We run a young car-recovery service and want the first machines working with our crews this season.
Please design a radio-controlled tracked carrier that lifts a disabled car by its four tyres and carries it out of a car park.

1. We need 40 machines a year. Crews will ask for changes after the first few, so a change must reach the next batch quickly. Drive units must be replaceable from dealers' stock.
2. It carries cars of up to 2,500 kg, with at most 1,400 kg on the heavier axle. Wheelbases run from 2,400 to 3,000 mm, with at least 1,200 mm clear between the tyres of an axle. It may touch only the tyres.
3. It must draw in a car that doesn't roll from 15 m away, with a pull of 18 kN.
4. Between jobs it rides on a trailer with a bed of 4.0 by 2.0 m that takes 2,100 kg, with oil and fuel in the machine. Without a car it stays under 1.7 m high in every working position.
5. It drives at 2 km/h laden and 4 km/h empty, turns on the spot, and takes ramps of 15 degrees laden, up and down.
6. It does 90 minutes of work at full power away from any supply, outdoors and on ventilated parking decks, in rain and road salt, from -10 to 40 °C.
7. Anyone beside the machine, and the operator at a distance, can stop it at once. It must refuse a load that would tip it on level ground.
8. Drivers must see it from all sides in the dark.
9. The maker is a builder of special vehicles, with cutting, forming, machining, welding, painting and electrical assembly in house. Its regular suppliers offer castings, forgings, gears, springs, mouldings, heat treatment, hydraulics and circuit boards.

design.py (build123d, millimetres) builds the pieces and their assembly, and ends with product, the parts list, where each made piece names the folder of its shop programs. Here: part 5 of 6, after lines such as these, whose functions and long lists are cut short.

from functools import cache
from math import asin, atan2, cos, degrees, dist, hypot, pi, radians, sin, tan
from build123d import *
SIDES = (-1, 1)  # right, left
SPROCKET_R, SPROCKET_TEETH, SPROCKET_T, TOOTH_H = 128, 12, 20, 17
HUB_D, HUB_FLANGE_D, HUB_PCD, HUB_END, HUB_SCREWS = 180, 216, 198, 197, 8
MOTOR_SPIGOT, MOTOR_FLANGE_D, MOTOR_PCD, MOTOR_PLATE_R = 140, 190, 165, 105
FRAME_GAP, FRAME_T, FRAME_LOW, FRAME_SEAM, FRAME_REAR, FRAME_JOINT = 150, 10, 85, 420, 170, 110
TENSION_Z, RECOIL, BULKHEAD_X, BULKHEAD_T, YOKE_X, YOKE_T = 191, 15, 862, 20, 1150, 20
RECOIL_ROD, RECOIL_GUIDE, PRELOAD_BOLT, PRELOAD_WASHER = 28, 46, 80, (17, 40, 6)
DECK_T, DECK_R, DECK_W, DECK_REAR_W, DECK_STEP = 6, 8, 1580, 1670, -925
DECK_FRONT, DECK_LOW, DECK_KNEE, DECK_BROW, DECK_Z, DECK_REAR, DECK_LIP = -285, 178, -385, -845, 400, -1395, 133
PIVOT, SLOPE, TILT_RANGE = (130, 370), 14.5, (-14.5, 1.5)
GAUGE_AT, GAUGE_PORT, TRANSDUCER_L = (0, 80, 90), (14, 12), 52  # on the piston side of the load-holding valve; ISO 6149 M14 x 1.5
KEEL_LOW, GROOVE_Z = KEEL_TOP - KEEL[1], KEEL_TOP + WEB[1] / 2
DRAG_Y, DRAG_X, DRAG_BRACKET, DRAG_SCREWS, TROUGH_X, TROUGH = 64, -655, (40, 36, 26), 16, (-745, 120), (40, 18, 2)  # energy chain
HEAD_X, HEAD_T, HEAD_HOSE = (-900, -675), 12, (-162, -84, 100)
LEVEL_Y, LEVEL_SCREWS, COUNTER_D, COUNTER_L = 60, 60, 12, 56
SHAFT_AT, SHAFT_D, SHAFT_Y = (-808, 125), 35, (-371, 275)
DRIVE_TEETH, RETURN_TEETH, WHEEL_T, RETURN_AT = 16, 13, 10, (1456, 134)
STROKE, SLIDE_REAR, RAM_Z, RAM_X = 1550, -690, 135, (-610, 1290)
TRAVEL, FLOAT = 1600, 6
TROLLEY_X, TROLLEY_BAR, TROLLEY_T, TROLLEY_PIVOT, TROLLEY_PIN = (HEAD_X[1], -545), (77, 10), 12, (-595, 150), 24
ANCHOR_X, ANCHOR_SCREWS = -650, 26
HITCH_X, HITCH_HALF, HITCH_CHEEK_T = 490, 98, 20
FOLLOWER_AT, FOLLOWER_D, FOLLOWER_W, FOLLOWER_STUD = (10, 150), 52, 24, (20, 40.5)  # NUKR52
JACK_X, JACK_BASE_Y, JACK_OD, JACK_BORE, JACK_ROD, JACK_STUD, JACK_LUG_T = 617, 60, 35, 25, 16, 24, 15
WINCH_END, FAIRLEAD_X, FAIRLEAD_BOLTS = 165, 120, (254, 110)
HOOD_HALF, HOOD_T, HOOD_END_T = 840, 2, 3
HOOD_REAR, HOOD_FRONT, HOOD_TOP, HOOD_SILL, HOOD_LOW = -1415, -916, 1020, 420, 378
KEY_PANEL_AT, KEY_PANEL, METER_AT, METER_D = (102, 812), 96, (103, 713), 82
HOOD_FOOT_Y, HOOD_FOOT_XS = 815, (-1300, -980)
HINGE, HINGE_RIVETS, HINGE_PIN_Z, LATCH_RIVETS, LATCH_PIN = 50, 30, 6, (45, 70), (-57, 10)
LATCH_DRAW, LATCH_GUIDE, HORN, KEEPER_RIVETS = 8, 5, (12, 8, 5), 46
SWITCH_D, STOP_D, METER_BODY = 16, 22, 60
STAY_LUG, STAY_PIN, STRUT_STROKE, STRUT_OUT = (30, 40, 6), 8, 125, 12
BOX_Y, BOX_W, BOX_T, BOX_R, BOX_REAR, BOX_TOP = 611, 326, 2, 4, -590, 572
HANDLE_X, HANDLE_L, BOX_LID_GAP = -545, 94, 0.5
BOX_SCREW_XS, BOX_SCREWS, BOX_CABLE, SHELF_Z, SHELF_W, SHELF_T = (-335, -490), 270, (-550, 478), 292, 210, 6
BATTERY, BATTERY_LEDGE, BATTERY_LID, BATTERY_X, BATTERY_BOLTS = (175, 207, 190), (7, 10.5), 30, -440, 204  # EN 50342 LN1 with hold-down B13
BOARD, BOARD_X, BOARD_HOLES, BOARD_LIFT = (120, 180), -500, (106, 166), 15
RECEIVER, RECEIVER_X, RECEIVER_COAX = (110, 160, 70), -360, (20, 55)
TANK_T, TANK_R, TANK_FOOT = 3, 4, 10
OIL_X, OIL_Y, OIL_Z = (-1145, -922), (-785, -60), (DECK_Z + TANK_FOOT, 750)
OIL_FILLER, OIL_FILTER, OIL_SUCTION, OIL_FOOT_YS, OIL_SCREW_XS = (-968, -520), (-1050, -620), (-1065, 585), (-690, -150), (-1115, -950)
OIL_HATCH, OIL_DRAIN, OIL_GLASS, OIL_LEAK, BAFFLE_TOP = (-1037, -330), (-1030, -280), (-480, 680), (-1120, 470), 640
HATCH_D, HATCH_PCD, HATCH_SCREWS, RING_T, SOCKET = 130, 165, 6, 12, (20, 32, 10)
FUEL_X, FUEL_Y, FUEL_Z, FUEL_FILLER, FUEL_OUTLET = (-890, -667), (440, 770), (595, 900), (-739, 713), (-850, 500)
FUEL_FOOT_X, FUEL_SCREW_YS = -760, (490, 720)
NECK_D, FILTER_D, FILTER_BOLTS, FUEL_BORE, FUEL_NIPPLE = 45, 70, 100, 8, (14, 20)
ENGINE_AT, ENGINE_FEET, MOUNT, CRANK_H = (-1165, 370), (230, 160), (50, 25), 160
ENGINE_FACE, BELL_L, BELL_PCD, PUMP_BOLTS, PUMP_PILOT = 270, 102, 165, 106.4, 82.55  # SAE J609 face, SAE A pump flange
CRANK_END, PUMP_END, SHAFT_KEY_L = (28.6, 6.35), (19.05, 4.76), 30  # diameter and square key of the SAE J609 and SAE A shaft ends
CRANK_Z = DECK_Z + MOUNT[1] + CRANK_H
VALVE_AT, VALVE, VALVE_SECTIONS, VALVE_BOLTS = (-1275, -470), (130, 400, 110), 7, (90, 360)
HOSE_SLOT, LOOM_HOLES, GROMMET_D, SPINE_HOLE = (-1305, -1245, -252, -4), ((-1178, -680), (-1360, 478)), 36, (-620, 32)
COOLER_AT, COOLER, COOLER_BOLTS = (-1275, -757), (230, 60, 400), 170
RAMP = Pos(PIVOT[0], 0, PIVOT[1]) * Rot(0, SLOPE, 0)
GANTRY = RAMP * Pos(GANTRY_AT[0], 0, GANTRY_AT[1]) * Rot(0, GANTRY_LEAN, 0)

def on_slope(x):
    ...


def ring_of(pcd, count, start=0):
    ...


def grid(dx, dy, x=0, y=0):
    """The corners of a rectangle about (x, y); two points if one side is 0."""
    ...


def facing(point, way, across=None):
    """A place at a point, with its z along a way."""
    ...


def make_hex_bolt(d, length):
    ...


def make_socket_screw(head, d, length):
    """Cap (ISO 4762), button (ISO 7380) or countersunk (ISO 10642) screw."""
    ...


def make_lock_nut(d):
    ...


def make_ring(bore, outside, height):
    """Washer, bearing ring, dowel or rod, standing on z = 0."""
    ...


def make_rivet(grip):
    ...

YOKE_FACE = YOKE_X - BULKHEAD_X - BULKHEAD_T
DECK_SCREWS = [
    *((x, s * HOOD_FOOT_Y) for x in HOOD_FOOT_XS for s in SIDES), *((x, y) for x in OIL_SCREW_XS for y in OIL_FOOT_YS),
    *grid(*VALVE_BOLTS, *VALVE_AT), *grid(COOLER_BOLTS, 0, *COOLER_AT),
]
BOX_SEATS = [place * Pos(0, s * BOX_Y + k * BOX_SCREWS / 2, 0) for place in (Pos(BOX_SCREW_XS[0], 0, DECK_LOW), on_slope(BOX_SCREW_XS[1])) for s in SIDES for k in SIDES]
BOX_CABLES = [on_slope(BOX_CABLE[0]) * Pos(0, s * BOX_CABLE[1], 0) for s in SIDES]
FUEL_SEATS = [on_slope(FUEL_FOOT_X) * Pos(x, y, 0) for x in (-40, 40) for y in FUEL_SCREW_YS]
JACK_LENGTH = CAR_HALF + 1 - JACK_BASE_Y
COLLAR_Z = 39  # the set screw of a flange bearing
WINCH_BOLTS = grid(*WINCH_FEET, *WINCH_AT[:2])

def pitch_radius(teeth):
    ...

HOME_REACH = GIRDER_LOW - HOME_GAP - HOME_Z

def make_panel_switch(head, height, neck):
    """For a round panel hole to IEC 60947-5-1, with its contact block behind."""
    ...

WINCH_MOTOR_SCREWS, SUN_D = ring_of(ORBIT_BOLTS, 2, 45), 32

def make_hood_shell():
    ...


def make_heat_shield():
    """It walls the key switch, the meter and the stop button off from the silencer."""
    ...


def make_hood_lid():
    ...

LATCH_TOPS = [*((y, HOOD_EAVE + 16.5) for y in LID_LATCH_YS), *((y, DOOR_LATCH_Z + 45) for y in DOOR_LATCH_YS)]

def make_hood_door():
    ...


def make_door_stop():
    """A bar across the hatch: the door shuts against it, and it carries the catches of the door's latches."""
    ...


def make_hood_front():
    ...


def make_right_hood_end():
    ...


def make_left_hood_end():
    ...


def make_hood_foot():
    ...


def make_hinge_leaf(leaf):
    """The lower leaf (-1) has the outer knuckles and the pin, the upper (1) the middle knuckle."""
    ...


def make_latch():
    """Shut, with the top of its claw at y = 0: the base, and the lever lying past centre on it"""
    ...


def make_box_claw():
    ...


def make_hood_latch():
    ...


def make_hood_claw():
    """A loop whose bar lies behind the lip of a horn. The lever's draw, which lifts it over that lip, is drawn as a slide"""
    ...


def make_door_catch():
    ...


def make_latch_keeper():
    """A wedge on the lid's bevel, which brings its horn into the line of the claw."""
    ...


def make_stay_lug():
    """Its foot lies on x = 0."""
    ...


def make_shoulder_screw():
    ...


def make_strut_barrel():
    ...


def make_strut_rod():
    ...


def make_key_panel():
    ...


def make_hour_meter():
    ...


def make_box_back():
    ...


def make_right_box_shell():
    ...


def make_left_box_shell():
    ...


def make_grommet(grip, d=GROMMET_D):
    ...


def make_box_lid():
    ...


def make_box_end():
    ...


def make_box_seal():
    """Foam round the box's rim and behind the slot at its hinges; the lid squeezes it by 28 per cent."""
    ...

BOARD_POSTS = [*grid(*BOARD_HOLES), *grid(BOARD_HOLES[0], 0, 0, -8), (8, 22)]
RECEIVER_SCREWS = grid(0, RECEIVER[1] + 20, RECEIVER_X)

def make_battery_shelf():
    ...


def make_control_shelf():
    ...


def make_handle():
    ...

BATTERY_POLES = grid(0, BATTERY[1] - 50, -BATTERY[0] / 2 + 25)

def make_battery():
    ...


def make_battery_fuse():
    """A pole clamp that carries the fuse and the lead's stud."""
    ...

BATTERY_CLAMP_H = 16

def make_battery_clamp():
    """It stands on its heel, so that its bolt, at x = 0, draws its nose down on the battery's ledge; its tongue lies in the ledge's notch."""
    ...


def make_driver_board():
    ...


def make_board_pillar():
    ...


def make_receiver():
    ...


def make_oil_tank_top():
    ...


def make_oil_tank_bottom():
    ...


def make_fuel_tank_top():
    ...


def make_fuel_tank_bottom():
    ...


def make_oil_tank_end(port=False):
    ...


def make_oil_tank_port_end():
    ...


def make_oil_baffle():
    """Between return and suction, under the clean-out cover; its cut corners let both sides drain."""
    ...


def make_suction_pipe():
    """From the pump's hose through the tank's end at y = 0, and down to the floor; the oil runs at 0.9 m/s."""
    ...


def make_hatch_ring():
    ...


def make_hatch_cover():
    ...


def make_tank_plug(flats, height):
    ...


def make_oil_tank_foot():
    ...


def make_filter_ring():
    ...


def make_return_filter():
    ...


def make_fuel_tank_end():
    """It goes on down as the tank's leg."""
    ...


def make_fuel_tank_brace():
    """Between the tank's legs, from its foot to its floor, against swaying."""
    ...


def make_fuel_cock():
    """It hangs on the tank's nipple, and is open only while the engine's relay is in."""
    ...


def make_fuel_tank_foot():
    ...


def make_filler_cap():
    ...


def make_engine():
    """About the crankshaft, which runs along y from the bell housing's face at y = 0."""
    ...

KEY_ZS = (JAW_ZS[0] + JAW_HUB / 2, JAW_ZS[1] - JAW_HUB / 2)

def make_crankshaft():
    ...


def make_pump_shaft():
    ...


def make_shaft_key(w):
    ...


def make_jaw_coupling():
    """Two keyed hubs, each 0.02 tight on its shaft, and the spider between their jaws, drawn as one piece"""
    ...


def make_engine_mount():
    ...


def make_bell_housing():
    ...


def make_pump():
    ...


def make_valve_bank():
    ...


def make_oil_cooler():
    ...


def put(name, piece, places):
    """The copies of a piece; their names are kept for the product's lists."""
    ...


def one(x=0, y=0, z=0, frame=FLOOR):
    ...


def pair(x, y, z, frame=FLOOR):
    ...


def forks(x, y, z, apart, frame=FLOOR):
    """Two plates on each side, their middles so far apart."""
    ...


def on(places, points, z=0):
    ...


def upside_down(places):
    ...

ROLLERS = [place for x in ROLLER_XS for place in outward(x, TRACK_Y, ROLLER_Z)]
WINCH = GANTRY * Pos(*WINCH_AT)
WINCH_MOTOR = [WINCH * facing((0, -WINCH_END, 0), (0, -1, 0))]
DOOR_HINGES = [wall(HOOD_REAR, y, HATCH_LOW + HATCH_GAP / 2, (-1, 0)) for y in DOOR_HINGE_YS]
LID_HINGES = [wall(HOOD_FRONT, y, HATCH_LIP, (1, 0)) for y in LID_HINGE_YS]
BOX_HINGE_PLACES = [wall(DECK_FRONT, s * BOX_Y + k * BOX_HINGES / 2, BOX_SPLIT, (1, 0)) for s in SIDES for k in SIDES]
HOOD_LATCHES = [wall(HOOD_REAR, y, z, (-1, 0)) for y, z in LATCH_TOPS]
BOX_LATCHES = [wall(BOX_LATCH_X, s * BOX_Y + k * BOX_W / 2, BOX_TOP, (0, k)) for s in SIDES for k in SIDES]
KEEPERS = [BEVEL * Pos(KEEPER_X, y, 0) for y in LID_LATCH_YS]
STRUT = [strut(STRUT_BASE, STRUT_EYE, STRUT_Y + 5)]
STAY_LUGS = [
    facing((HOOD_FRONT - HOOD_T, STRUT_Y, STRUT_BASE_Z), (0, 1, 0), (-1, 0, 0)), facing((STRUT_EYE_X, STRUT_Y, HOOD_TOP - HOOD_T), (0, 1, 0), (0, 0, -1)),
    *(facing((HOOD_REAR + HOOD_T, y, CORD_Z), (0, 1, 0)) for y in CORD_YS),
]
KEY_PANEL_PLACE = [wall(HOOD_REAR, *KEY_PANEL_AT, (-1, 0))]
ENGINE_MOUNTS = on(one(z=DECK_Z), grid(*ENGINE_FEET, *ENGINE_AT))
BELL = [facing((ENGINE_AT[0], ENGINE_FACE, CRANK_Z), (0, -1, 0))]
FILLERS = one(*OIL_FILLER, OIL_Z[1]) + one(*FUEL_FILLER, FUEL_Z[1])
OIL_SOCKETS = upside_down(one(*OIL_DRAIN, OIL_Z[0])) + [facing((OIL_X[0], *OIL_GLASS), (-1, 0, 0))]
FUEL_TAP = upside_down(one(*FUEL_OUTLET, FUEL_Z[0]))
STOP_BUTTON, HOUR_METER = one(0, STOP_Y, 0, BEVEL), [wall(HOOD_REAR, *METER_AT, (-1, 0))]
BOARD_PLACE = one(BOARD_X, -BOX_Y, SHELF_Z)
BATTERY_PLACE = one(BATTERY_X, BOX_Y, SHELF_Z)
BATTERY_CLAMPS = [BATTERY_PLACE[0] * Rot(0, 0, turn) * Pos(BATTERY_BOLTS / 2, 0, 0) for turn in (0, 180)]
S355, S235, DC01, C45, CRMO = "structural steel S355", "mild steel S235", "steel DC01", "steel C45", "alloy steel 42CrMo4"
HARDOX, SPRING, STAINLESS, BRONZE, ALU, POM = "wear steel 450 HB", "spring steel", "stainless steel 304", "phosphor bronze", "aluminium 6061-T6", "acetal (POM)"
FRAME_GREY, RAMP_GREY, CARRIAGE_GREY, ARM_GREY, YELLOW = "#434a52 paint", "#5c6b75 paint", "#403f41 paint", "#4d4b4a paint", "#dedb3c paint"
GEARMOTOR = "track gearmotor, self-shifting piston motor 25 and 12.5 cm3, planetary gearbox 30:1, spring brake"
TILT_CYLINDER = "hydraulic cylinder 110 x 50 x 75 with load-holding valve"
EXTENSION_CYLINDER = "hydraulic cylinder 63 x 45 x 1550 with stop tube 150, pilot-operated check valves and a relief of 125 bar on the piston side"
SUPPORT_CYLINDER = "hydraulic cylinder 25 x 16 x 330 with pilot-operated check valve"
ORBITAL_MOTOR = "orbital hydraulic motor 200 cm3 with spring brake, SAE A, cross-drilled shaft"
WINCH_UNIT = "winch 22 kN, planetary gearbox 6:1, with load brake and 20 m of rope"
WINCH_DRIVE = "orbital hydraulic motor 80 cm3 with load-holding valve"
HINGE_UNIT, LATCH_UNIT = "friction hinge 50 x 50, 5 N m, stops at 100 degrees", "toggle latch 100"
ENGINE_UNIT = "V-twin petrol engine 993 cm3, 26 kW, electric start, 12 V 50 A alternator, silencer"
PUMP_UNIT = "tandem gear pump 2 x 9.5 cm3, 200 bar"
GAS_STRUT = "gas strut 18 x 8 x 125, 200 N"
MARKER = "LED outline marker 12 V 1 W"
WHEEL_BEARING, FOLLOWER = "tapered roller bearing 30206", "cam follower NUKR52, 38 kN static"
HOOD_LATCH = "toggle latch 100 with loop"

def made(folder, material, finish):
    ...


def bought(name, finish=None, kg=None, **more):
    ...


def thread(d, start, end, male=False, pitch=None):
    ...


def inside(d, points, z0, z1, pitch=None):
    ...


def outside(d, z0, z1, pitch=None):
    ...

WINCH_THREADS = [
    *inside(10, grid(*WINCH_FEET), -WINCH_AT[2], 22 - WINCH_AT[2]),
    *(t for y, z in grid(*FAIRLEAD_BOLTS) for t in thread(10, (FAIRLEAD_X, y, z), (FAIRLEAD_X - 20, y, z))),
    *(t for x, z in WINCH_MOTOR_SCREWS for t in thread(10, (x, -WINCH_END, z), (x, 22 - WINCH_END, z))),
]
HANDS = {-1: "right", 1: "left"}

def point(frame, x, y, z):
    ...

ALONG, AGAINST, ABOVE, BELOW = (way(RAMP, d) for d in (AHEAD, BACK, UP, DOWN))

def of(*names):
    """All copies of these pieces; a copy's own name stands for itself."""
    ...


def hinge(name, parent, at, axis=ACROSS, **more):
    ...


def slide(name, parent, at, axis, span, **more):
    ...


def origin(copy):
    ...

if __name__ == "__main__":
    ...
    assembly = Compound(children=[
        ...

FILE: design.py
        *put("Winch bolt", make_hex_bolt(10, 30), upside_down(on(one(frame=GANTRY), WINCH_BOLTS, -HEAD_T))),  # Winch bolt
        *put("Winch motor screw", make_socket_screw("cap", 10, 30), on(WINCH_MOTOR, WINCH_MOTOR_SCREWS, 12)),  # Winch motor screw
        *put("Fairlead bolt", make_hex_bolt(10, 20), [WINCH * facing((FAIRLEAD_X + 6, y, z), (1, 0, 0)) for y, z in grid(*FAIRLEAD_BOLTS)]),  # Fairlead bolt
        # Power pack
        *put("Oil tank bottom", make_oil_tank_bottom(), one()),  # Oil tank bottom
        *put("Oil tank top", make_oil_tank_top(), one()),  # Oil tank top
        *put("Oil tank end", make_oil_tank_end(), one(y=OIL_Y[0] + TANK_T / 2)),  # Oil tank end
        *put("Oil tank port end", make_oil_tank_port_end(), one(y=OIL_Y[1] - TANK_T / 2)),  # Oil tank port end
        *put("Oil tank foot", make_oil_tank_foot(), [Pos(0, y, DECK_Z) for y in OIL_FOOT_YS]),  # Oil tank foot
        *put("Filter ring", make_filter_ring(), one(*OIL_FILTER, OIL_Z[1])),  # Filter ring
        *put("Oil baffle", make_oil_baffle(), one(y=OIL_HATCH[1])),  # Oil baffle
        *put("Suction pipe", make_suction_pipe(), one(OIL_SUCTION[0], OIL_Y[1], OIL_SUCTION[1])),  # Suction pipe
        *put("Leak nipple", make_ring(FUEL_BORE, *FUEL_NIPPLE), [facing((OIL_LEAK[0], OIL_Y[1], OIL_LEAK[1]), (0, 1, 0))]),  # Leak nipple
        *put("Tank socket", make_ring(*SOCKET), OIL_SOCKETS),  # Tank socket
        *put("Drain plug", make_tank_plug(27, 8), on(OIL_SOCKETS[:1], [(0, 0)], SOCKET[2])),  # Drain plug
        *put("Sight glass", make_tank_plug(27, 10), on(OIL_SOCKETS[1:], [(0, 0)], SOCKET[2])),  # Sight glass
        *put("Hatch ring", make_hatch_ring(), one(*OIL_HATCH, OIL_Z[1])),  # Hatch ring
        *put("Hatch cover", make_hatch_cover(), one(*OIL_HATCH, OIL_Z[1] + RING_T)),  # Hatch cover
        *put("Hatch screw", make_hex_bolt(8, 20), on(one(*OIL_HATCH, OIL_Z[1] + RING_T), ring_of(HATCH_PCD, HATCH_SCREWS), 10)),  # Hatch screw
        *put("Filler neck", make_ring(NECK_D - 6, NECK_D, 22), FILLERS),  # Filler neck
        *put("Filler cap", make_filler_cap(), FILLERS),  # Filler cap
        *put("Return filter", make_return_filter(), one(*OIL_FILTER, OIL_Z[1] + RING_T)),  # Return filter
        *put("Filter screw", make_hex_bolt(8, 20), on(one(*OIL_FILTER, OIL_Z[1] + RING_T), grid(0, FILTER_BOLTS), 10)),  # Filter screw
        *put("Fuel tank bottom", make_fuel_tank_bottom(), one()),  # Fuel tank bottom
        *put("Fuel tank top", make_fuel_tank_top(), one()),  # Fuel tank top
        *put("Fuel tank end", make_fuel_tank_end(), [Pos(0, y, 0) for y in (FUEL_Y[0] + TANK_T / 2, FUEL_Y[1] - TANK_T / 2)]),  # Fuel tank end
        *put("Fuel tank foot", make_fuel_tank_foot(), [on_slope(FUEL_FOOT_X)]),  # Fuel tank foot
        *put("Fuel tank brace", make_fuel_tank_brace(), one()),  # Fuel tank brace
        *put("Fuel nipple", make_ring(FUEL_BORE, *FUEL_NIPPLE), FUEL_TAP),  # Fuel nipple
        *put("Fuel cock", make_fuel_cock(), FUEL_TAP),  # Fuel cock
        *put("Engine", make_engine(), one(ENGINE_AT[0], ENGINE_FACE, CRANK_Z)),  # Engine
        *put("Engine mount", make_engine_mount(), ENGINE_MOUNTS),  # Engine mount
        *put("Mount nut", make_lock_nut(10), on(ENGINE_MOUNTS, [(0, 0)], MOUNT[1] + 15) + upside_down(on(ENGINE_MOUNTS, [(0, 0)], -DECK_T))),  # Mount nut
        *put("Bell housing", make_bell_housing(), BELL),  # Bell housing
        *put("Pump", make_pump(), on(BELL, [(0, 0)], BELL_L)),  # Pump
        *put("Crankshaft", make_crankshaft(), BELL),  # Crankshaft
        *put("Pump shaft", make_pump_shaft(), BELL),  # Pump shaft
        *put("Engine key", make_shaft_key(CRANK_END[1]), on(BELL, [(0, CRANK_END[0] / 2)], KEY_ZS[0])),  # Engine key
        *put("Pump key", make_shaft_key(PUMP_END[1]), on(BELL, [(0, PUMP_END[0] / 2)], KEY_ZS[1])),  # Pump key
        *put("Jaw coupling", make_jaw_coupling(), BELL),  # Jaw coupling
        *put("Pump bolt", make_hex_bolt(10, 30), on(BELL, ring_of(BELL_PCD, 4, 45), 12) + on(BELL, grid(0, PUMP_BOLTS), BELL_L + 13)),  # Pump bolt
        *put("Valve bank", make_valve_bank(), one(*VALVE_AT, DECK_Z)),  # Valve bank
        *put("Oil cooler", make_oil_cooler(), one(*COOLER_AT, DECK_Z)),  # Oil cooler
        *put("Deck bolt", make_hex_bolt(8, 14), upside_down(on(one(z=DECK_Z - DECK_T), DECK_SCREWS) + on(FUEL_SEATS, [(0, 0)], -DECK_T))),  # Deck bolt
        # Hood
        *put("Hood shell", make_hood_shell(), one()),  # Hood shell
        *put("Hood front", make_hood_front(), one()),  # Hood front
        *put("Right hood end", make_right_hood_end(), one(y=HOOD_END_T / 2 - HOOD_HALF)),  # Right hood end
        *put("Left hood end", make_left_hood_end(), one(y=HOOD_HALF - HOOD_END_T / 2)),  # Left hood end
        *put("Hood foot", make_hood_foot(), pair(0, HOOD_FOOT_Y, DECK_Z)),  # Hood foot
        *put("Heat shield", make_heat_shield(), one()),  # Heat shield
        *put("Door stop", make_door_stop(), one(HOOD_REAR + HOOD_T, 0, LATCH_TOPS[-1][1])),  # Door stop
        *put("Door catch", make_door_catch(), HOOD_LATCHES[2:]),  # Door catch
        *put("Hood lid", make_hood_lid(), one()),  # Hood lid
        *put("Hood door", make_hood_door(), one()),  # Hood door
        *put("Hinge base", make_hinge_leaf(-1), DOOR_HINGES + BOX_HINGE_PLACES),  # Hinge base
        *put("Hinge leaf", make_hinge_leaf(1), DOOR_HINGES + BOX_HINGE_PLACES),  # Hinge leaf

        *put("Lid hinge base", make_hinge_leaf(-1), LID_HINGES),  # Lid hinge base
        *put("Lid hinge leaf", make_hinge_leaf(1), LID_HINGES),  # Lid hinge leaf
        *put("Latch", make_latch(), BOX_LATCHES),  # Latch
        *put("Box claw", make_box_claw(), BOX_LATCHES),  # Box claw
        *put("Hood latch", make_hood_latch(), HOOD_LATCHES),  # Hood latch
        *put("Hood claw", make_hood_claw(), HOOD_LATCHES),  # Hood claw
        *put("Latch keeper", make_latch_keeper(), KEEPERS),  # Latch keeper
        *put("Stay lug", make_stay_lug(), STAY_LUGS),  # Stay lug
        *put("Strut barrel", make_strut_barrel(), STRUT),  # Strut barrel
        *put("Strut rod", make_strut_rod(), STRUT),  # Strut rod
        *put("Shoulder screw", make_shoulder_screw(), on(STAY_LUGS[:2], [(STAY_LUG[0], 0)])),  # Shoulder screw
        *put("Key panel", make_key_panel(), KEY_PANEL_PLACE),  # Key panel
        *put("Hour meter", make_hour_meter(), HOUR_METER),  # Hour meter
        *put("Meter nut", make_ring(METER_BODY, METER_BODY + 12, 8), on(HOUR_METER, [(0, 0)], -HOOD_T - 8)),  # Meter nut
        *put("Stop button", make_panel_switch(44, 38, STOP_D), STOP_BUTTON),  # Stop button
        *put("Button nut", make_ring(STOP_D, STOP_D + 8, 6), on(STOP_BUTTON, [(0, 0)], -HOOD_T - 6)),  # Button nut
        *put("Long rivet", make_rivet(6), on(DOOR_HINGES + LID_HINGES + BOX_HINGE_PLACES, grid(HINGE_RIVETS, HINGE_RIVETS), 4) + on(KEY_PANEL_PLACE, grid(KEY_PANEL - 16, KEY_PANEL - 16), 4)),  # Long rivet
        *put("Short rivet", make_rivet(4), on(HOOD_LATCHES + BOX_LATCHES, [(0, -drop) for drop in LATCH_RIVETS], 2) + on(KEEPERS, grid(0, KEEPER_RIVETS, 12), 2)),  # Short rivet
        # Side boxes and electrics
        *put("Right box shell", make_right_box_shell(), one(y=-BOX_Y)),  # Right box shell
        *put("Left box shell", make_left_box_shell(), one(y=BOX_Y)),  # Left box shell
        *put("Box back", make_box_back(), pair(0, BOX_Y, 0)),  # Box back
        *put("Box end", make_box_end(), forks(0, BOX_Y, 0, BOX_W - BOX_T)),  # Box end
        *put("Box grommet", make_grommet(BOX_T + DECK_T), on(BOX_CABLES, [(0, 0)], BOX_T)),  # Box grommet
        *put("Deck grommet", make_grommet(DECK_T), on(one(z=DECK_Z), LOOM_HOLES)),  # Deck grommet
        *put("Box lid", make_box_lid(), pair(0, BOX_Y, 0)),  # Box lid
        *put("Box seal", make_box_seal(), pair(0, BOX_Y, 0)),  # Box seal
        *put("Control shelf", make_control_shelf(), one(0, -BOX_Y, SHELF_Z)),  # Control shelf
        *put("Battery shelf", make_battery_shelf(), one(0, BOX_Y, SHELF_Z)),  # Battery shelf
        *put("Box screw", make_socket_screw("button", 6, 8), on(BOX_SEATS, [(0, 0)], BOX_T)),  # Box screw
        *put("Handle", make_handle(), pair(HANDLE_X, BOX_Y, BOX_TOP)),  # Handle
        *put("Handle screw", make_socket_screw("button", 6, 12), upside_down(on(pair(HANDLE_X, BOX_Y, BOX_TOP), grid(0, HANDLE_L), -BOX_T))),  # Handle screw
        *put("Battery", make_battery(), BATTERY_PLACE),  # Battery
        *put("Battery fuse", make_battery_fuse(), on(BATTERY_PLACE, BATTERY_POLES[:1], BATTERY[2])),  # Battery fuse
        *put("Battery clamp", make_battery_clamp(), BATTERY_CLAMPS),  # Battery clamp
        *put("Battery bolt", make_hex_bolt(6, 25), on(BATTERY_CLAMPS, [(0, 0)], BATTERY_CLAMP_H)),  # Battery bolt
        *put("Board pillar", make_board_pillar(), on(BOARD_PLACE, BOARD_POSTS)),  # Board pillar
        *put("Driver board", make_driver_board(), on(BOARD_PLACE, [(0, 0)], BOARD_LIFT)),  # Driver board
        *put("Board screw", make_socket_screw("button", 4, 8), on(BOARD_PLACE, BOARD_POSTS, BOARD_LIFT + 1.6)),  # Board screw
        *put("Receiver", make_receiver(), one(RECEIVER_X, -BOX_Y, SHELF_Z)),  # Receiver
        *put("Receiver screw", make_socket_screw("button", 5, 10), on(one(0, -BOX_Y, SHELF_Z), RECEIVER_SCREWS, 4)),  # Receiver screw
    ])

    pieces = {
        "Main beam": made("main_beam", S355, FRAME_GREY),
        "Middle beam": made("middle_beam", S355, FRAME_GREY),
        "Front tube": made("front_tube", S355, FRAME_GREY),
        "Pivot cheek": made("pivot_cheek", S355, FRAME_GREY),
        "Belly plate": made("belly_plate", S235, FRAME_GREY),
        "Spine": made("spine", S355, FRAME_GREY),
        "Deck": made("deck", S235, FRAME_GREY),
        "Skirt": made("skirt", S355, FRAME_GREY),
        "Frame inner plate": made("frame_inner_plate", S355, FRAME_GREY),
        "Motor plate": made("motor_plate", S355, FRAME_GREY),
        "Frame outer plate": made("frame_outer_plate", S355, FRAME_GREY),
        "Frame rear plate": made("frame_rear_plate", S355, FRAME_GREY),
        "Frame roof": made("frame_roof", S355, FRAME_GREY),
        "Bulkhead": made("bulkhead", S355, FRAME_GREY),
        "Yoke guide": made("yoke_guide", S355, FRAME_GREY),
        "Lashing eye": made("lashing_eye", S355, FRAME_GREY),
        "Guard post": made("guard_post", S355, RAMP_GREY),
        "Guard rail": made("guard_rail", S235, RAMP_GREY),
        "Rubber track": bought("rubber track belt 250 x 72 x 48, steel cores and cords", "black rubber", 62, material="rubber NR"),
        "Gearmotor": bought(GEARMOTOR, "#33363a paint", 17, threads=inside(12, ring_of(MOTOR_PCD, HUB_SCREWS, 22.5), 0, 20)),
        "Gearmotor hub": bought(GEARMOTOR, "#3b3d40 paint", 16, threads=inside(10, ring_of(HUB_PCD, HUB_SCREWS), (FRAME_GAP - SPROCKET_T) / 2, (FRAME_GAP - SPROCKET_T) / 2 - 20)),
        "Gearmotor screw": bought("ISO4762 M12x35"),
        "Track sprocket": made("track_sprocket", HARDOX, "black paint"),
        "Sprocket screw": bought("ISO4762 M10x35"),
        "Track roller": made("track_roller", C45, "#2e3033 paint"),
        "Roller axle": made("roller_axle", C45, "steel"),
        "Bearing inner ring": bought(WHEEL_BEARING, "steel", 0.14),
        "Bearing outer ring": bought(WHEEL_BEARING, "steel", 0.09),
        "Wheel seal": bought("shaft seal DIN 3760 AS 40 x 62 x 7", "black rubber", 0.02, material="rubber NBR"),
        "Bearing spacer": made("bearing_spacer", S355, "zinc steel"),
        "Axle shim": bought("shim washer 17 x 40 x 1", "steel", 0.008),
        "Axle washer": bought("ISO7089 M16"),
        "Axle bolt": bought("ISO4017 M16x40"),
        "Idler disc": made("idler_disc", S355, "black paint"),
        "Idler hub": made("idler_hub", S355, "black paint"),
        "Idler axle": made("idler_axle", C45, "steel"),
        "Yoke arm": made("yoke_arm", S355, "zinc steel"),
        "Yoke plate": made("yoke_plate", S355, "zinc steel"),
        "Yoke screw": bought("ISO4762 M12x40"),
        "Grease cylinder": bought("track tensioner grease cylinder, 40 bore, with guide rod", "zinc steel", 3.4, threads=inside(12, [(0, 0)], 0, 18) + inside(16, [(0, 0)], YOKE_FACE + YOKE_T, YOKE_FACE + YOKE_T - PRELOAD_BOLT)),
        "Recoil spring": made("recoil_spring", SPRING, "black paint"),
        "Preload washer": bought("thick washer DIN 7349 M16", "zinc steel", 0.05),
        "Preload bolt": bought("ISO4017 M16x80"),
        "Tensioner bolt": bought("ISO4017 M12x35"),
        "Oval cover": made("oval_cover", DC01, "#7fa3bf paint"),
        "Oval screw": bought("ISO7380 M6x12"),
        "Tilt barrel": bought(TILT_CYLINDER, "black paint", 17, threads=inside(GAUGE_PORT[0], [GAUGE_AT[:2]], GAUGE_AT[2], GAUGE_AT[2] + GAUGE_PORT[1], 1.5)),
        "Tilt rod": bought(TILT_CYLINDER, "chrome", 10),
        "Tilt transducer": bought("pressure transducer 0 to 250 bar, 12 V, 4 to 20 mA, M14 x 1.5, with its seal", "steel", 0.08, threads=outside(GAUGE_PORT[0], 1 - GAUGE_PORT[1], 0, 1.5)),
        "Pivot pin": made("pivot_pin", CRMO, "zinc steel"),
        "Grease nipple": bought("grease nipple DIN 71412 A M6", "zinc steel", 0.003, threads=outside(6, -6, 0)),
        "Pin lock screw": bought("ISO4762 M8x20"),
        "Large pin cap": made("large_pin_cap", S235, "zinc steel"),
        "Small pin cap": made("small_pin_cap", S235, "zinc steel"),
        "Pin screw": bought("ISO4017 M8x20"),
        "Rail": made("rail", S355, RAMP_GREY),
        "Rail web": made("rail_web", S355, FRAME_GREY),
        "Keel": made("keel", S355, FRAME_GREY),
        "Fork pocket": made("fork_pocket", S355, FRAME_GREY),
        "Ramp sill": made("ramp_sill", S355, FRAME_GREY),
        "Hose tray": made("hose_tray", S235, RAMP_GREY),
        "Cam rail": made("cam_rail", HARDOX, RAMP_GREY),
        "Drag trough": made("drag_trough", DC01, RAMP_GREY),
        "Drag bracket": bought("end bracket of an energy chain 36 x 26, R 48, 1 m", "black plastic", 0.03, threads=inside(5, grid(0, DRAG_SCREWS), 0, 8)),
        "Tray screw": bought("ISO7380 M5x12"),
        "Bracket screw": bought("ISO7380 M5x16"),
        "Mouth block": made("mouth_block", S355, RAMP_GREY),
        "Pivot lug": made("pivot_lug", S355, FRAME_GREY),
        "Pivot boss": made("pivot_boss", S355, FRAME_GREY),
        "Pivot bush": made("pivot_bush", BRONZE, "bronze"),
        "Tilt lug": made("tilt_lug", S355, FRAME_GREY),
        "Ram lug": made("ram_lug", S355, RAMP_GREY),
        "Switch bracket": made("switch_bracket", S355, FRAME_GREY),
        "Slide switch": bought("inductive proximity switch M12 x 1, 12 V, range 8 mm, normally open", "chrome", 0.04, threads=outside(COUNTER_D, -HOME_REACH, 0, 1)),
        "Saddle": made("saddle", S355, RAMP_GREY),
        "Cradle": made("cradle", S355, RAMP_GREY),
        "Saddle screw": bought("ISO7380 M8x20"),
        "End stop": made("end_stop", S235, "blackened steel"),
        "Stop screw": bought("ISO4017 M8x35"),
        "Wedge": made("wedge", S355, RAMP_GREY),
        "Wedge roller": made("wedge_roller", C45, "blackened steel"),
        "Wedge pin": bought("ISO2338 12x55"),
        "Return cheek": made("return_cheek", S355, RAMP_GREY),
        "Return nose": made("return_nose", S355, RAMP_GREY),
        "Rail strip": made("rail_strip", C45, RAMP_GREY),
        "Strip screw": bought("ISO10642 M5x10"),
        "Slide pad": made("slide_pad", POM, "black plastic"),
        "Mouth pad": made("mouth_pad", POM, "black plastic"),
        "Mouth shim": made("mouth_shim", STAINLESS, "steel"),
        "Mouth screw": bought("ISO4762 M6x40"),
        "Pad screw": bought("ISO10642 M6x16"),
        "Head side": made("head_side", S355, RAMP_GREY),
        "Head back": made("head_back", S355, RAMP_GREY),
        "Inclinometer": bought("inclinometer 12 V, 0.5 to 4.5 V out", "black plastic", 0.1),
        "Inclinometer screw": bought("ISO7380 M5x12"),
        "Link counter": bought("inductive proximity switch M12 x 1, 12 V", "chrome", 0.04, threads=outside(COUNTER_D, -31, 0, 1)),
        "Head top": made("head_top", S355, RAMP_GREY),
        "Bearing pedestal": made("bearing_pedestal", S355, FRAME_GREY),
        "Flange housing": bought("flange bearing UCF207", "#28348c paint", 1.1),
        "Flange insert": bought("flange bearing UCF207", "steel", 0.4, threads=thread(6, (26, 0, COLLAR_Z), (SHAFT_D / 2, 0, COLLAR_Z))),
        "Collar screw": bought("ISO4026 M6x8"),
        "Flange washer": bought("ISO7089 M12"),
        "Flange bolt": bought("ISO4017 M12x30"),
        "Cross shaft": made("cross_shaft", CRMO, "blackened steel"),
        "Drive wheel": made("drive_wheel", S355, "blackened steel"),
        "Drive hub": made("drive_hub", S355, "blackened steel"),
        "Coupling": made("coupling", C45, "blackened steel"),
        "Cross pin": bought("coiled spring pin ISO 8748 10 x 60", "blackened steel", 0.03, material=SPRING),
        "Motor adapter": made("motor_adapter", ALU, "aluminium"),
        "Adapter screw": bought("ISO4762 M8x60"),
        "Orbital motor": bought(ORBITAL_MOTOR, "#8b7f82 paint", 10),
        "Orbital shaft": bought(ORBITAL_MOTOR, "steel", 0.8),
        "Orbital screw": bought("ISO4017 M12x35"),
        "Return wheel": made("return_wheel", C45, "blackened steel"),
        "Return bush": made("return_bush", BRONZE, "bronze"),
        "Return pin": made("return_pin", CRMO, "zinc steel"),
        "Chain": bought("roller chain ISO 606 12B-1, 252 links", "#77787a paint", 5.6),
        "Slide tube": made("slide_tube", S355, RAMP_GREY),
        "Tube nose": made("tube_nose", S235, RAMP_GREY),
        "Tube cap": made("tube_cap", S355, RAMP_GREY),
        "Tube plug": made("tube_plug", POM, "black plastic"),
        "Plug washer": bought("washer DIN 440 M10", "zinc steel", 0.02),
        "Plug screw": bought("ISO4762 M10x40"),
        "Girder web": made("girder_web", S355, RAMP_GREY),
        "Girder top": made("girder_top", S355, RAMP_GREY),
        "Girder bottom": made("girder_bottom", S355, RAMP_GREY),
        "Shoe seat": made("shoe_seat", S355, RAMP_GREY),
        "Slide shoe": made("slide_shoe", BRONZE, "bronze"),
        "Slide shoe screw": bought("ISO10642 M10x40"),
        "Toe sole": made("toe_sole", S355, RAMP_GREY),
        "Toe heel": made("toe_heel", S355, RAMP_GREY),
        "Toe wall": made("toe_wall", S355, RAMP_GREY),
        "Toe rib": made("toe_rib", S355, RAMP_GREY),
        "Toe stringer": made("toe_stringer", S355, RAMP_GREY),
        "Toe cheek": made("toe_cheek", S355, RAMP_GREY),
        "Cheek bolt": bought("ISO4017 M10x20"),
        "Toe ear": made("toe_ear", S355, RAMP_GREY),
        "Toe blade": made("toe_blade", S355, RAMP_GREY),
        "Toe wing": made("toe_wing", S355, RAMP_GREY),
        "Arm stop": made("arm_stop", S355, RAMP_GREY),
        "Clevis lug": made("clevis_lug", S355, RAMP_GREY),
        "Clevis shield": made("clevis_shield", S355, RAMP_GREY),
        "Extension barrel": bought(EXTENSION_CYLINDER, "#3a3836 paint", 18),
        "Extension rod": bought(EXTENSION_CYLINDER, "chrome", 25),
        "Ram pin": made("ram_pin", CRMO, "zinc steel"),
        "Arm frame": made("arm_frame", S355, ARM_GREY),
        "Arm floor": made("arm_floor", S355, ARM_GREY),
        "Arm rib": made("arm_rib", S355, ARM_GREY),
        "Arm pin": made("arm_pin", C45, "zinc steel"),
        "Spring sleeve": made("spring_sleeve", POM, "black plastic"),
        "Arm washer": bought("washer ISO 7093 M10", "zinc steel", 0.012),
        "Arm screw": bought("ISO4017 M10x20"),
        "Right arm spring": bought("torsion spring 4 x 36, 13 coils, right hand", "steel", 0.16, material="spring steel"),
        "Left arm spring": bought("torsion spring 4 x 36, 13 coils, left hand", "steel", 0.16, material="spring steel"),
        "Trolley bar": made("trolley_bar", S355, CARRIAGE_GREY),
        "Trolley end": made("trolley_end", S355, CARRIAGE_GREY),
        "Trolley shoe": made("trolley_shoe", POM, "black plastic"),
        "Trolley shoe screw": bought("ISO7380 M8x30"),
        "Chain anchor": bought("chain anchor with tensioning screws, for 12B-1", "steel", 0.2, threads=inside(8, grid(0, ANCHOR_SCREWS + 8), 0, -18)),
        "Anchor screw": bought("ISO4762 M8x25"),
        "Drawbar bush": made("drawbar_bush", C45, "zinc steel"),
        "Drawbar screw": bought("ISO4017 M12x30"),
        "Drawbar": made("drawbar", S235, CARRIAGE_GREY),
        "Drawbar rib": made("drawbar_rib", S355, CARRIAGE_GREY),
        "Drawbar floor": made("drawbar_floor", S355, CARRIAGE_GREY),
        "Hitch cheek": made("hitch_cheek", S355, CARRIAGE_GREY),
        "Follower stud": bought(FOLLOWER, "steel", 0.22, threads=outside(FOLLOWER_STUD[0], -FOLLOWER_STUD[1], 1 - HITCH_CHEEK_T, 1.5)),
        "Follower roller": bought(FOLLOWER, "steel", 0.25),
        "Follower nut": bought("nut ISO 8673 M20 x 1.5", "zinc steel", 0.065, threads=inside(FOLLOWER_STUD[0], [(0, 0)], 0, 18, 1.5)),
        "Hitch plate": made("hitch_plate", S355, CARRIAGE_GREY),
        "Hitch bolt": bought("ISO4017 M12x20"),
        "Carriage beam": made("carriage_beam", S355, CARRIAGE_GREY),
        "Vent screw": bought("ISO7380 M8x10"),
        "Carriage side": made("carriage_side", S355, CARRIAGE_GREY),
        "Cover ledge": made("cover_ledge", S355, CARRIAGE_GREY),
        "Support sleeve": made("support_sleeve", S355, CARRIAGE_GREY),
        "Nose ear": made("nose_ear", S355, CARRIAGE_GREY),
        "Nose bar": made("nose_bar", S355, CARRIAGE_GREY),
        "Rear ear": made("rear_ear", S355, CARRIAGE_GREY),
        "Jack lug": made("jack_lug", S355, CARRIAGE_GREY),
        "Wing root": made("wing_root", S355, CARRIAGE_GREY),
        "Wing spar": made("wing_spar", S355, CARRIAGE_GREY),
        "Wing ear": made("wing_ear", S355, CARRIAGE_GREY),
        "Wing cheek": made("wing_cheek", S355, CARRIAGE_GREY),
        "Wing plate": made("wing_plate", S355, CARRIAGE_GREY),
        "Strap loop": made("strap_loop", S355, CARRIAGE_GREY),
        "Rear roller": made("rear_roller", S355, "blackened steel"),
        "Nose roller": made("nose_roller", S355, "blackened steel"),
        "Wing roller": made("wing_roller", S355, "zinc steel"),
        "Wheel bush": made("wheel_bush", POM, "black plastic"),
        "Wing bush": made("wing_bush", POM, "black plastic"),
        "Rear axle": made("rear_axle", C45, "zinc steel"),
        "Nose axle": made("nose_axle", C45, "zinc steel"),
        "Wing axle": made("wing_axle", C45, "zinc steel"),
        "Nose spacer": made("nose_spacer", POM, "black plastic"),
        "Wheel shim": bought("shim washer 13 x 37 x 1", "steel", 0.007),
        "Wheel bolt": bought("ISO4017 M12x30"),
        "Support bar": made("support_bar", S355, CARRIAGE_GREY),
        "Support end": made("support_end", S355, CARRIAGE_GREY),
        "Support barrel": bought(SUPPORT_CYLINDER, "black paint", 1.8),
        "Support rod": bought(SUPPORT_CYLINDER, "chrome", 0.8, threads=outside(12, JACK_LENGTH + JACK_STUD, JACK_LENGTH)),
        "Jack bolt": bought("ISO4017 M12x35"),
        "Jack nut": bought("ISO7040 M12"),
        "Carriage cover": made("carriage_cover", S235, CARRIAGE_GREY),
        "Cover screw": bought("ISO7380 M6x12"),
        "Leg foot": made("leg_foot", S235, YELLOW),
        "Right leg": made("right_leg", S235, YELLOW),
        "Left leg": made("left_leg", S235, YELLOW),
        "Bar grommet": bought("grommet 25 for a wall of 3", "black rubber", 0.005, material="rubber EPDM"),
        "Light bar": made("light_bar", S235, YELLOW),
        "Light bar top": made("light_bar_top", S235, YELLOW),
        "Beacon nut": bought("ISO4032 M10"),
        "Light bar end": made("light_bar_end", S235, YELLOW),
        "Leg bolt": bought("ISO4017 M10x20"),
        "Work lamp": bought("LED work lamp 12 V 9 W, push-in", "#3a3038 plastic", 0.15, material="rubber EPDM"),
        "Work lamp lens": bought("LED work lamp 12 V 9 W, push-in", "white plastic", 0.02),
        "Tail lamp": bought("LED tail lamp 12 V 2 W", "#f0605c plastic", 0.05),
        "Tail screw": bought("ISO4762 M3x10"),
        "Beacon": bought("LED beacon 12 V 6 W, single stud", "#ff5a0a plastic", 0.2, threads=outside(10, -14, 0)),
        "Aerial": bought("puck aerial 2.4 GHz on a stud M16 x 1", "black plastic", 0.06, threads=outside(SWITCH_D, -12, 0, 1)),
        "Marker stalk": bought(MARKER, "black rubber", 0.12),
        "Marker white lens": bought(MARKER, "white plastic", 0.01),
        "Marker red lens": bought(MARKER, "#e02424 plastic", 0.01),
        "Marker screw": bought("ISO7380 M5x16"),
        "Lamp switch": bought("selector switch M16 x 1, 12 V 5 A", "chrome", 0.05, threads=outside(SWITCH_D, -14, 0, 1)),
        "Winch frame": bought(WINCH_UNIT, "#e0261e paint", 20, threads=WINCH_THREADS),
        "Winch drum": bought(WINCH_UNIT, "#5cc0b0 paint", 11),
        "Rope presser": bought(WINCH_UNIT, "zinc steel", 0.6),
        "Winch tie plate": bought(WINCH_UNIT, "black paint", 0.9),
        "Winch sun shaft": bought(WINCH_UNIT, "steel", 1.7),
        "Winch motor": bought(WINCH_DRIVE, "#b8b070 paint", 6),
        "Winch motor shaft": bought(WINCH_DRIVE, "steel", 0.4),
        "Fairlead": bought("four-roller fairlead", "zinc steel", 5),
        "Winch bolt": bought("ISO4017 M10x30"),
        "Winch motor screw": bought("ISO4762 M10x30"),
        "Fairlead bolt": bought("ISO4017 M10x20"),
        "Oil tank bottom": made("oil_tank_bottom", S235, FRAME_GREY),
        "Oil tank top": made("oil_tank_top", S235, FRAME_GREY),
        "Oil tank end": made("oil_tank_end", S235, FRAME_GREY),
        "Oil tank port end": made("oil_tank_port_end", S235, FRAME_GREY),
        "Oil tank foot": made("oil_tank_foot", S235, FRAME_GREY),
        "Filter ring": made("filter_ring", S235, FRAME_GREY),
        "Oil baffle": made("oil_baffle", S235, "steel"),
        "Suction pipe": made("suction_pipe", S235, FRAME_GREY),
        "Leak nipple": bought("weld-on nipple M14 x 1.5", "steel", 0.016, material=S235),
        "Tank socket": bought("weld-on socket M20 x 1.5", "steel", 0.04, material=S235, threads=inside(SOCKET[0], [(0, 0)], 0, SOCKET[2], 1.5)),
        "Drain plug": bought("magnetic drain plug M20 x 1.5, with its seal", "zinc steel", 0.06, threads=outside(SOCKET[0], -SOCKET[2], 0, 1.5)),
        "Sight glass": bought("oil sight glass M20 x 1.5, with its seal", "aluminium", 0.02, threads=outside(SOCKET[0], -SOCKET[2], 0, 1.5)),
        "Hatch ring": made("hatch_ring", S235, FRAME_GREY),
        "Hatch cover": bought("tank cleaning cover 190, with its seal", "aluminium", 0.75),
        "Hatch screw": bought("ISO4017 M8x20"),
        "Filler neck": bought("weld-on filler neck M45 x 2", "steel", 0.1, material="mild steel S235", threads=outside(NECK_D, 22, 8, 2)),
        "Filler cap": bought("vented filler cap M45 x 2, with its seal", "#77787a plastic", 0.05, threads=inside(NECK_D, [(0, 0)], 8, 22, 2)),
        "Return filter": bought("tank-top return filter, 10 micron, 90 L/min, with its flange seal", "aluminium", 1.5),
        "Filter screw": bought("ISO4017 M8x20"),
        "Fuel tank bottom": made("fuel_tank_bottom", S235, "#4c4c4c paint"),
        "Fuel tank top": made("fuel_tank_top", S235, "#4c4c4c paint"),
        "Fuel tank end": made("fuel_tank_end", S235, "#4c4c4c paint"),
        "Fuel tank foot": made("fuel_tank_foot", S235, "#4c4c4c paint"),
        "Fuel tank brace": made("fuel_tank_brace", S235, "#4c4c4c paint"),
        "Fuel nipple": bought("weld-on nipple M14 x 1.5", "steel", 0.016, material=S235, threads=outside(FUEL_NIPPLE[0], FUEL_NIPPLE[1], 8, 1.5)),
        "Fuel cock": bought("solenoid fuel cock 12 V 8 W with strainer and seal, shut without current", "brass", 0.25, threads=inside(FUEL_NIPPLE[0], [(0, 0)], 8, FUEL_NIPPLE[1], 1.5)),
        "Engine": bought(ENGINE_UNIT, "#8c8c88 paint", 66.6, threads=[t for x, z in ring_of(BELL_PCD, 4, 45) for t in thread(10, (x, 0, z), (x, 22, z))]),
        "Engine mount": bought("rubber mount 50 x 25, two studs M10", "black rubber", 0.12, threads=outside(10, -18, 0) + outside(10, MOUNT[1] + 27, MOUNT[1])),
        "Mount nut": bought("ISO7040 M10"),
        "Bell housing": bought("bell housing, SAE J609 to SAE A", "aluminium", 1.7, threads=inside(10, grid(0, PUMP_BOLTS), BELL_L, BELL_L - 22)),
        "Pump": bought(PUMP_UNIT, "#2e3033 paint", 6.6),
        "Crankshaft": bought(ENGINE_UNIT, "steel", 1.4),
        "Pump shaft": bought(PUMP_UNIT, "steel", 0.4),
        "Engine key": bought("square key 1/4 in", "steel", 0.007, material=C45),
        "Pump key": bought("square key 3/16 in", "steel", 0.004, material=C45),
        "Jaw coupling": bought("jaw coupling size 28, spider 98 Shore A, 160 N m", "blackened steel", 1.7, material=C45),
        "Pump bolt": bought("ISO4017 M10x30"),
        "Valve bank": bought("proportional valve bank, 7 sections, relief 200 bar, coils 12 V 1.5 A", "#2e3033 paint", 30, threads=inside(8, grid(*VALVE_BOLTS), 0, 18)),
        "Oil cooler": bought("oil cooler with fan 12 V 80 W", "#6f8c8c paint", 7, threads=inside(8, grid(COOLER_BOLTS, 0), 0, 18)),
        "Deck bolt": bought("ISO4017 M8x14"),
        "Hood shell": made("hood_shell", DC01, YELLOW),
        "Hood front": made("hood_front", DC01, YELLOW),
        "Right hood end": made("right_hood_end", DC01, YELLOW),
        "Left hood end": made("left_hood_end", DC01, YELLOW),
        "Hood foot": made("hood_foot", S235, YELLOW),
        "Heat shield": made("heat_shield", DC01, YELLOW),
        "Door stop": made("door_stop", S235, YELLOW),
        "Door catch": bought("weld-on catch for toggle latch", YELLOW, 0.015, material=S235),
        "Hood lid": made("hood_lid", DC01, YELLOW),
        "Hood door": made("hood_door", DC01, YELLOW),
        "Hinge base": bought(HINGE_UNIT, "black paint", 0.04),
        "Hinge leaf": bought(HINGE_UNIT, "black paint", 0.04),
        "Lid hinge base": bought(HINGE_UNIT, YELLOW, 0.04),
        "Lid hinge leaf": bought(HINGE_UNIT, YELLOW, 0.04),
        "Latch": bought(LATCH_UNIT, "#8e8a84 paint", 0.05),
        "Box claw": bought(LATCH_UNIT, "#8e8a84 paint", 0.02),
        "Hood latch": bought(HOOD_LATCH, "#8e8a84 paint", 0.05),
        "Hood claw": bought(HOOD_LATCH, "#8e8a84 paint", 0.02),
        "Latch keeper": bought("keeper for toggle latch", "#3a3a3a paint", 0.06),
        "Stay lug": made("stay_lug", S235, YELLOW),
        "Strut barrel": bought(GAS_STRUT, "black paint", 0.13),
        "Strut rod": bought(GAS_STRUT, "chrome", 0.1),
        "Shoulder screw": bought("shoulder screw ISO 7379 8 x 10, M6", "blackened steel", 0.011, threads=outside(6, -9.5, 0)),
        "Key panel": bought("key switch and battery isolator on a plate, 12 V 200 A, with a 30 A fuse", "white plastic", 0.3),
        "Hour meter": bought("hour meter 12 V", "white plastic", 0.1, threads=outside(METER_BODY, -30, 0, 2)),
        "Meter nut": bought("gauge ring nut M60 x 2", "black plastic", 0.02, threads=inside(METER_BODY, [(0, 0)], 0, 8, 2)),
        "Stop button": bought("emergency stop button 22 mm, two break contacts 12 V 6 A", "#e01c24 plastic", 0.08, threads=outside(STOP_D, -14, 0, 1.5)),
        "Button nut": bought("panel ring nut M22 x 1.5", "black plastic", 0.005, threads=inside(STOP_D, [(0, 0)], 0, 6, 1.5)),
        "Long rivet": bought("RIVET 4x6"),
        "Short rivet": bought("RIVET 4x4"),
        "Right box shell": made("right_box_shell", DC01, YELLOW),
        "Left box shell": made("left_box_shell", DC01, YELLOW),
        "Box back": made("box_back", DC01, YELLOW),
        "Box end": made("box_end", DC01, YELLOW),
        "Box grommet": bought("grommet 36 for a wall of 8", "black rubber", 0.01, material="rubber EPDM"),
        "Deck grommet": bought("grommet 36 for a wall of 6", "black rubber", 0.01, material="rubber EPDM"),
        "Box lid": made("box_lid", DC01, YELLOW),
        "Box seal": bought("self-adhesive EPDM foam strip 10 x 6, laid as a frame", "black rubber", 0.03, material="foam"),
        "Control shelf": made("control_shelf", S235, YELLOW),
        "Battery shelf": made("battery_shelf", S235, YELLOW),
        "Box screw": bought("ISO7380 M6x8"),
        "Handle": bought("bow handle 94 with brass inserts", "black plastic", 0.04, threads=inside(6, grid(0, HANDLE_L), 0, 14)),
        "Handle screw": bought("ISO7380 M6x12"),
        "Battery": bought("starter battery 12 V 50 Ah, EN 50342 LN1", "black plastic", 12.5),
        "Battery fuse": bought("battery pole clamp with fuse 200 A", "#c0281e plastic", 0.08),
        "Battery clamp": bought("battery foot clamp for EN 50342 ledge B13", "black plastic", 0.04),
        "Battery bolt": bought("ISO4017 M6x25"),
        "Board pillar": bought("hexagon pillar M4 x 15, male and female", "brass", 0.005, threads=outside(4, -6, 0) + inside(4, [(0, 0)], BOARD_LIFT, BOARD_LIFT - 9)),
        "Driver board": made("driver_board", "FR4", "green plastic"),
        "Board screw": bought("ISO7380 M4x8"),
        "Receiver": bought("radio receiver 2.4 GHz, 12 V 5 W, proportional outputs, two stop contacts, six sensor inputs and load limiter", "#4a4e54 plastic", 1.1),
        "Receiver screw": bought("ISO7380 M5x10"),
    }

    rollers, sides = range(1, len(ROLLERS) + 1), [(k, s, HANDS[s]) for k, s in enumerate(SIDES, 1)]
    ramp_frame = ("Rail", "Rail web", "Keel", "Fork pocket", "Ramp sill", "Hose tray", "Cam rail", "Drag trough", "Mouth block", "Pivot lug", "Pivot boss", "Tilt lug", "Ram lug", "Switch bracket", "Cradle", "Wedge",
                  "Return cheek", "Return nose", "Head side", "Head back", "Head top", "Bearing pedestal")
    rings = lambda kind, wheel: [f"Bearing {kind} ring-{2 * wheel - 1}", f"Bearing {kind} ring-{2 * wheel}"]
    spacers, seals = (lambda wheel, name=name: [f"{name}-{2 * wheel - 1}", f"{name}-{2 * wheel}"] for name in ("Bearing spacer", "Wheel seal"))
    track_bolts = lambda name: of(name)[: 2 * len(ROLLERS)]
    wing_bolts = lambda name: of(name)[2 * len(ROLLERS) :]
    carriage_rollers = [(f"{hand} {kind} roller", f"{kind.title()} roller-{k}", [f"{bush} bush-{n + 2 * k - 1}", f"{bush} bush-{n + 2 * k}"])
                        for kind, bush, n in (("rear", "Wheel", 0), ("nose", "Wheel", 4), ("wing", "Wing", 0)) for k, s, hand in sides]

    bodies = {
        "chassis": of("Main beam"),

        "ramp": of(*ramp_frame, "Saddle", "Saddle screw", "End stop", "Stop screw", "Inclinometer-1", "Inclinometer screw-1", "Inclinometer screw-2", "Link counter", "Slide switch", "Beacon nut",
                   "Pivot bush", "Wedge pin", "Rail strip", "Strip screw", "Slide pad", "Pad screw", "Mouth pad", "Mouth shim", "Mouth screw", "Drag bracket-1", "Tray screw", "Flange housing", "Flange washer", "Flange bolt", "Motor adapter", "Adapter screw",
                   "Orbital motor", "Orbital screw", "Return pin", "Chain", "Extension barrel", "Ram pin-1", "Pivot pin-5", "Pivot pin-6", "Grease nipple-5", "Grease nipple-6", "Pin lock screw-5", "Pin lock screw-6",
                   "Large pin cap-5", "Large pin cap-6", "Small pin cap-1", "Small pin cap-3", "Small pin cap-4", *(f"Pin screw-{k}" for k in (5, 6, 7, 9, 10)), "Leg foot", "Right leg", "Left leg",
                   "Bar grommet", "Light bar", "Light bar top", "Light bar end", "Aerial",
                   "Leg bolt", "Work lamp", "Work lamp lens", "Tail lamp", "Tail screw", "Beacon", "Marker stalk", "Marker white lens", "Marker red lens", "Marker screw", "Lamp switch",
                   "Winch frame", "Rope presser", "Winch tie plate", "Winch motor", "Fairlead", "Winch bolt", "Winch motor screw", "Fairlead bolt"),
        "slide": of("Slide tube", "Tube nose", "Tube cap", "Tube plug", "Plug washer", "Plug screw", "Girder web", "Girder top", "Girder bottom", "Shoe seat", "Slide shoe", "Slide shoe screw", "Toe sole", "Toe heel", "Toe wall", "Toe rib", "Toe cheek",
                    "Toe stringer", "Cheek bolt", "Toe ear", "Toe blade", "Toe wing", "Arm stop", "Clevis lug", "Clevis shield", "Extension rod", "Ram pin-2", "Small pin cap-2", "Pin screw-8", "Arm pin", "Arm washer", "Arm screw",
                    "Spring sleeve", "Right arm spring", "Left arm spring"),
        "chain shaft": of("Cross shaft", "Flange insert", "Collar screw", "Drive wheel", "Drive hub", "Coupling", "Cross pin", "Orbital shaft"),
        "trolley": of("Trolley bar", "Trolley end", "Trolley shoe", "Trolley shoe screw", "Chain anchor", "Anchor screw", "Drawbar bush", "Drawbar screw", "Drag bracket-2", "Bracket screw"),
        "carriage": of("Drawbar", "Drawbar rib", "Hitch plate", "Hitch bolt", "Carriage beam", "Carriage side", "Cover ledge", "Support sleeve", "Nose ear", "Nose bar", "Rear ear", "Jack lug", "Wing root",
                       "Wing spar", "Wing ear", "Wing cheek", "Wing plate", "Strap loop", "Rear axle", "Nose axle", "Wing axle", "Nose spacer", "Wheel bolt", "Support barrel", "Jack bolt",
                       "Drawbar floor", "Hitch cheek", "Follower stud", "Follower nut", "Vent screw", "Wheel shim", "Carriage cover", "Cover screw", *wing_bolts("Axle shim"), *wing_bolts("Axle washer"), *wing_bolts("Axle bolt")),
        "crankshaft": of("Crankshaft", "Engine key", "Jaw coupling", "Pump key", "Pump shaft"),
        "strut barrel": of("Strut barrel"),
        "strut rod": of("Strut rod"),
        "winch": of("Winch drum"),
        "winch rotor": of("Winch sun shaft", "Winch motor shaft"),
        **{f"roller {k}": [f"Track roller-{k}", *rings("outer", k), *seals(k)] for k in rollers},
        **{name: [tube, *bushes] for name, tube, bushes in carriage_rollers},
    }
    joints = [
        {**hinge("ramp", "chassis", point(RAMP, 0, 0, 0), range=TILT_RANGE), "name": "tilt"},
        # The ramp is raised as the slide goes out, so that the toe skims the floor
        {**slide("slide", "ramp", point(RAMP, RAM_X[1], 0, RAM_Z), ALONG, (0, STROKE), after={"tilt": -6}), "name": "extension"},
        {**slide("trolley", "ramp", point(RAMP, ANCHOR_X, 0, GROOVE_Z), ALONG, (0, TRAVEL)), "name": "carriage"},
        # The carriage's weight keeps its followers on the cam rails; above these it runs on its own rollers
        {**hinge("carriage", "trolley", point(RAMP, TROLLEY_PIVOT[0], 0, TROLLEY_PIVOT[1]), (0, -1, 0), range=(0, FLOAT), holds_by="load"), "name": "float"},
        hinge("chain shaft", "ramp", origin("Cross shaft-1")),
        hinge("crankshaft", "chassis", origin("Crankshaft-1")),
        hinge("winch", "ramp", origin("Winch drum-1")),
        hinge("winch rotor", "ramp", origin("Winch drum-1")),
        *(hinge(f"roller {k}", "chassis", origin(f"Track roller-{k}")) for k in rollers),
        *(hinge(name, "carriage", origin(tube)) for name, tube, _ in carriage_rollers),
    ]
    stops = [
        {"joint": "float", "at": 0, "between": ["Rear roller-1", "Rail strip-1"]}, {"joint": "float", "at": FLOAT, "between": ["Drawbar-1", "Trolley bar-1"]},
        {"joint": "carriage", "at": 0, "between": ["Trolley end-1", "Head side-1"]}, {"joint": "carriage", "at": TRAVEL, "between": ["Trolley shoe-1", "End stop-1"]},
    ]
    couples = [
        {"follows": "chain shaft", "drive": "carriage", "ratio": degrees(1 / pitch_radius(DRIVE_TEETH)), "between": ["Drive wheel-1", "Chain anchor-1"], "belt": "Chain-1"},
        {"follows": "winch rotor", "drive": "winch", "ratio": 6, "between": ["Winch sun shaft-1", "Winch drum-1"], "unit": True},
    ]
    loops, springs = [], []
    # The car's heavy axle stands on the carriage, and slopes are driven with the toe uphill. Toe downhill, 2500 kg tips it over the idlers
    #   at 6 degrees on a wheelbase of 3000 and at 13 degrees on 2660; the limit for use is 3 degrees on any wheelbase
    drives = [
        {"joint": "tilt", "by": ["Tilt barrel-1", "Tilt rod-1"], "rated": 85000, "peak": 88000, "speed": 3, "brake": True},
        {"joint": "extension", "by": ["Extension barrel-1", "Extension rod-1"], "rated": 20000, "peak": 37000, "speed": 100, "brake": True},
        {"joint": "carriage", "by": ["Orbital motor-1", "Orbital shaft-1"], "rated": 10000, "peak": 11500, "speed": 200, "brake": True},
        {"joint": "winch", "by": ["Winch motor-1", "Winch motor shaft-1"], "rated": 1200, "peak": 1280, "speed": 90, "brake": True},
    ]
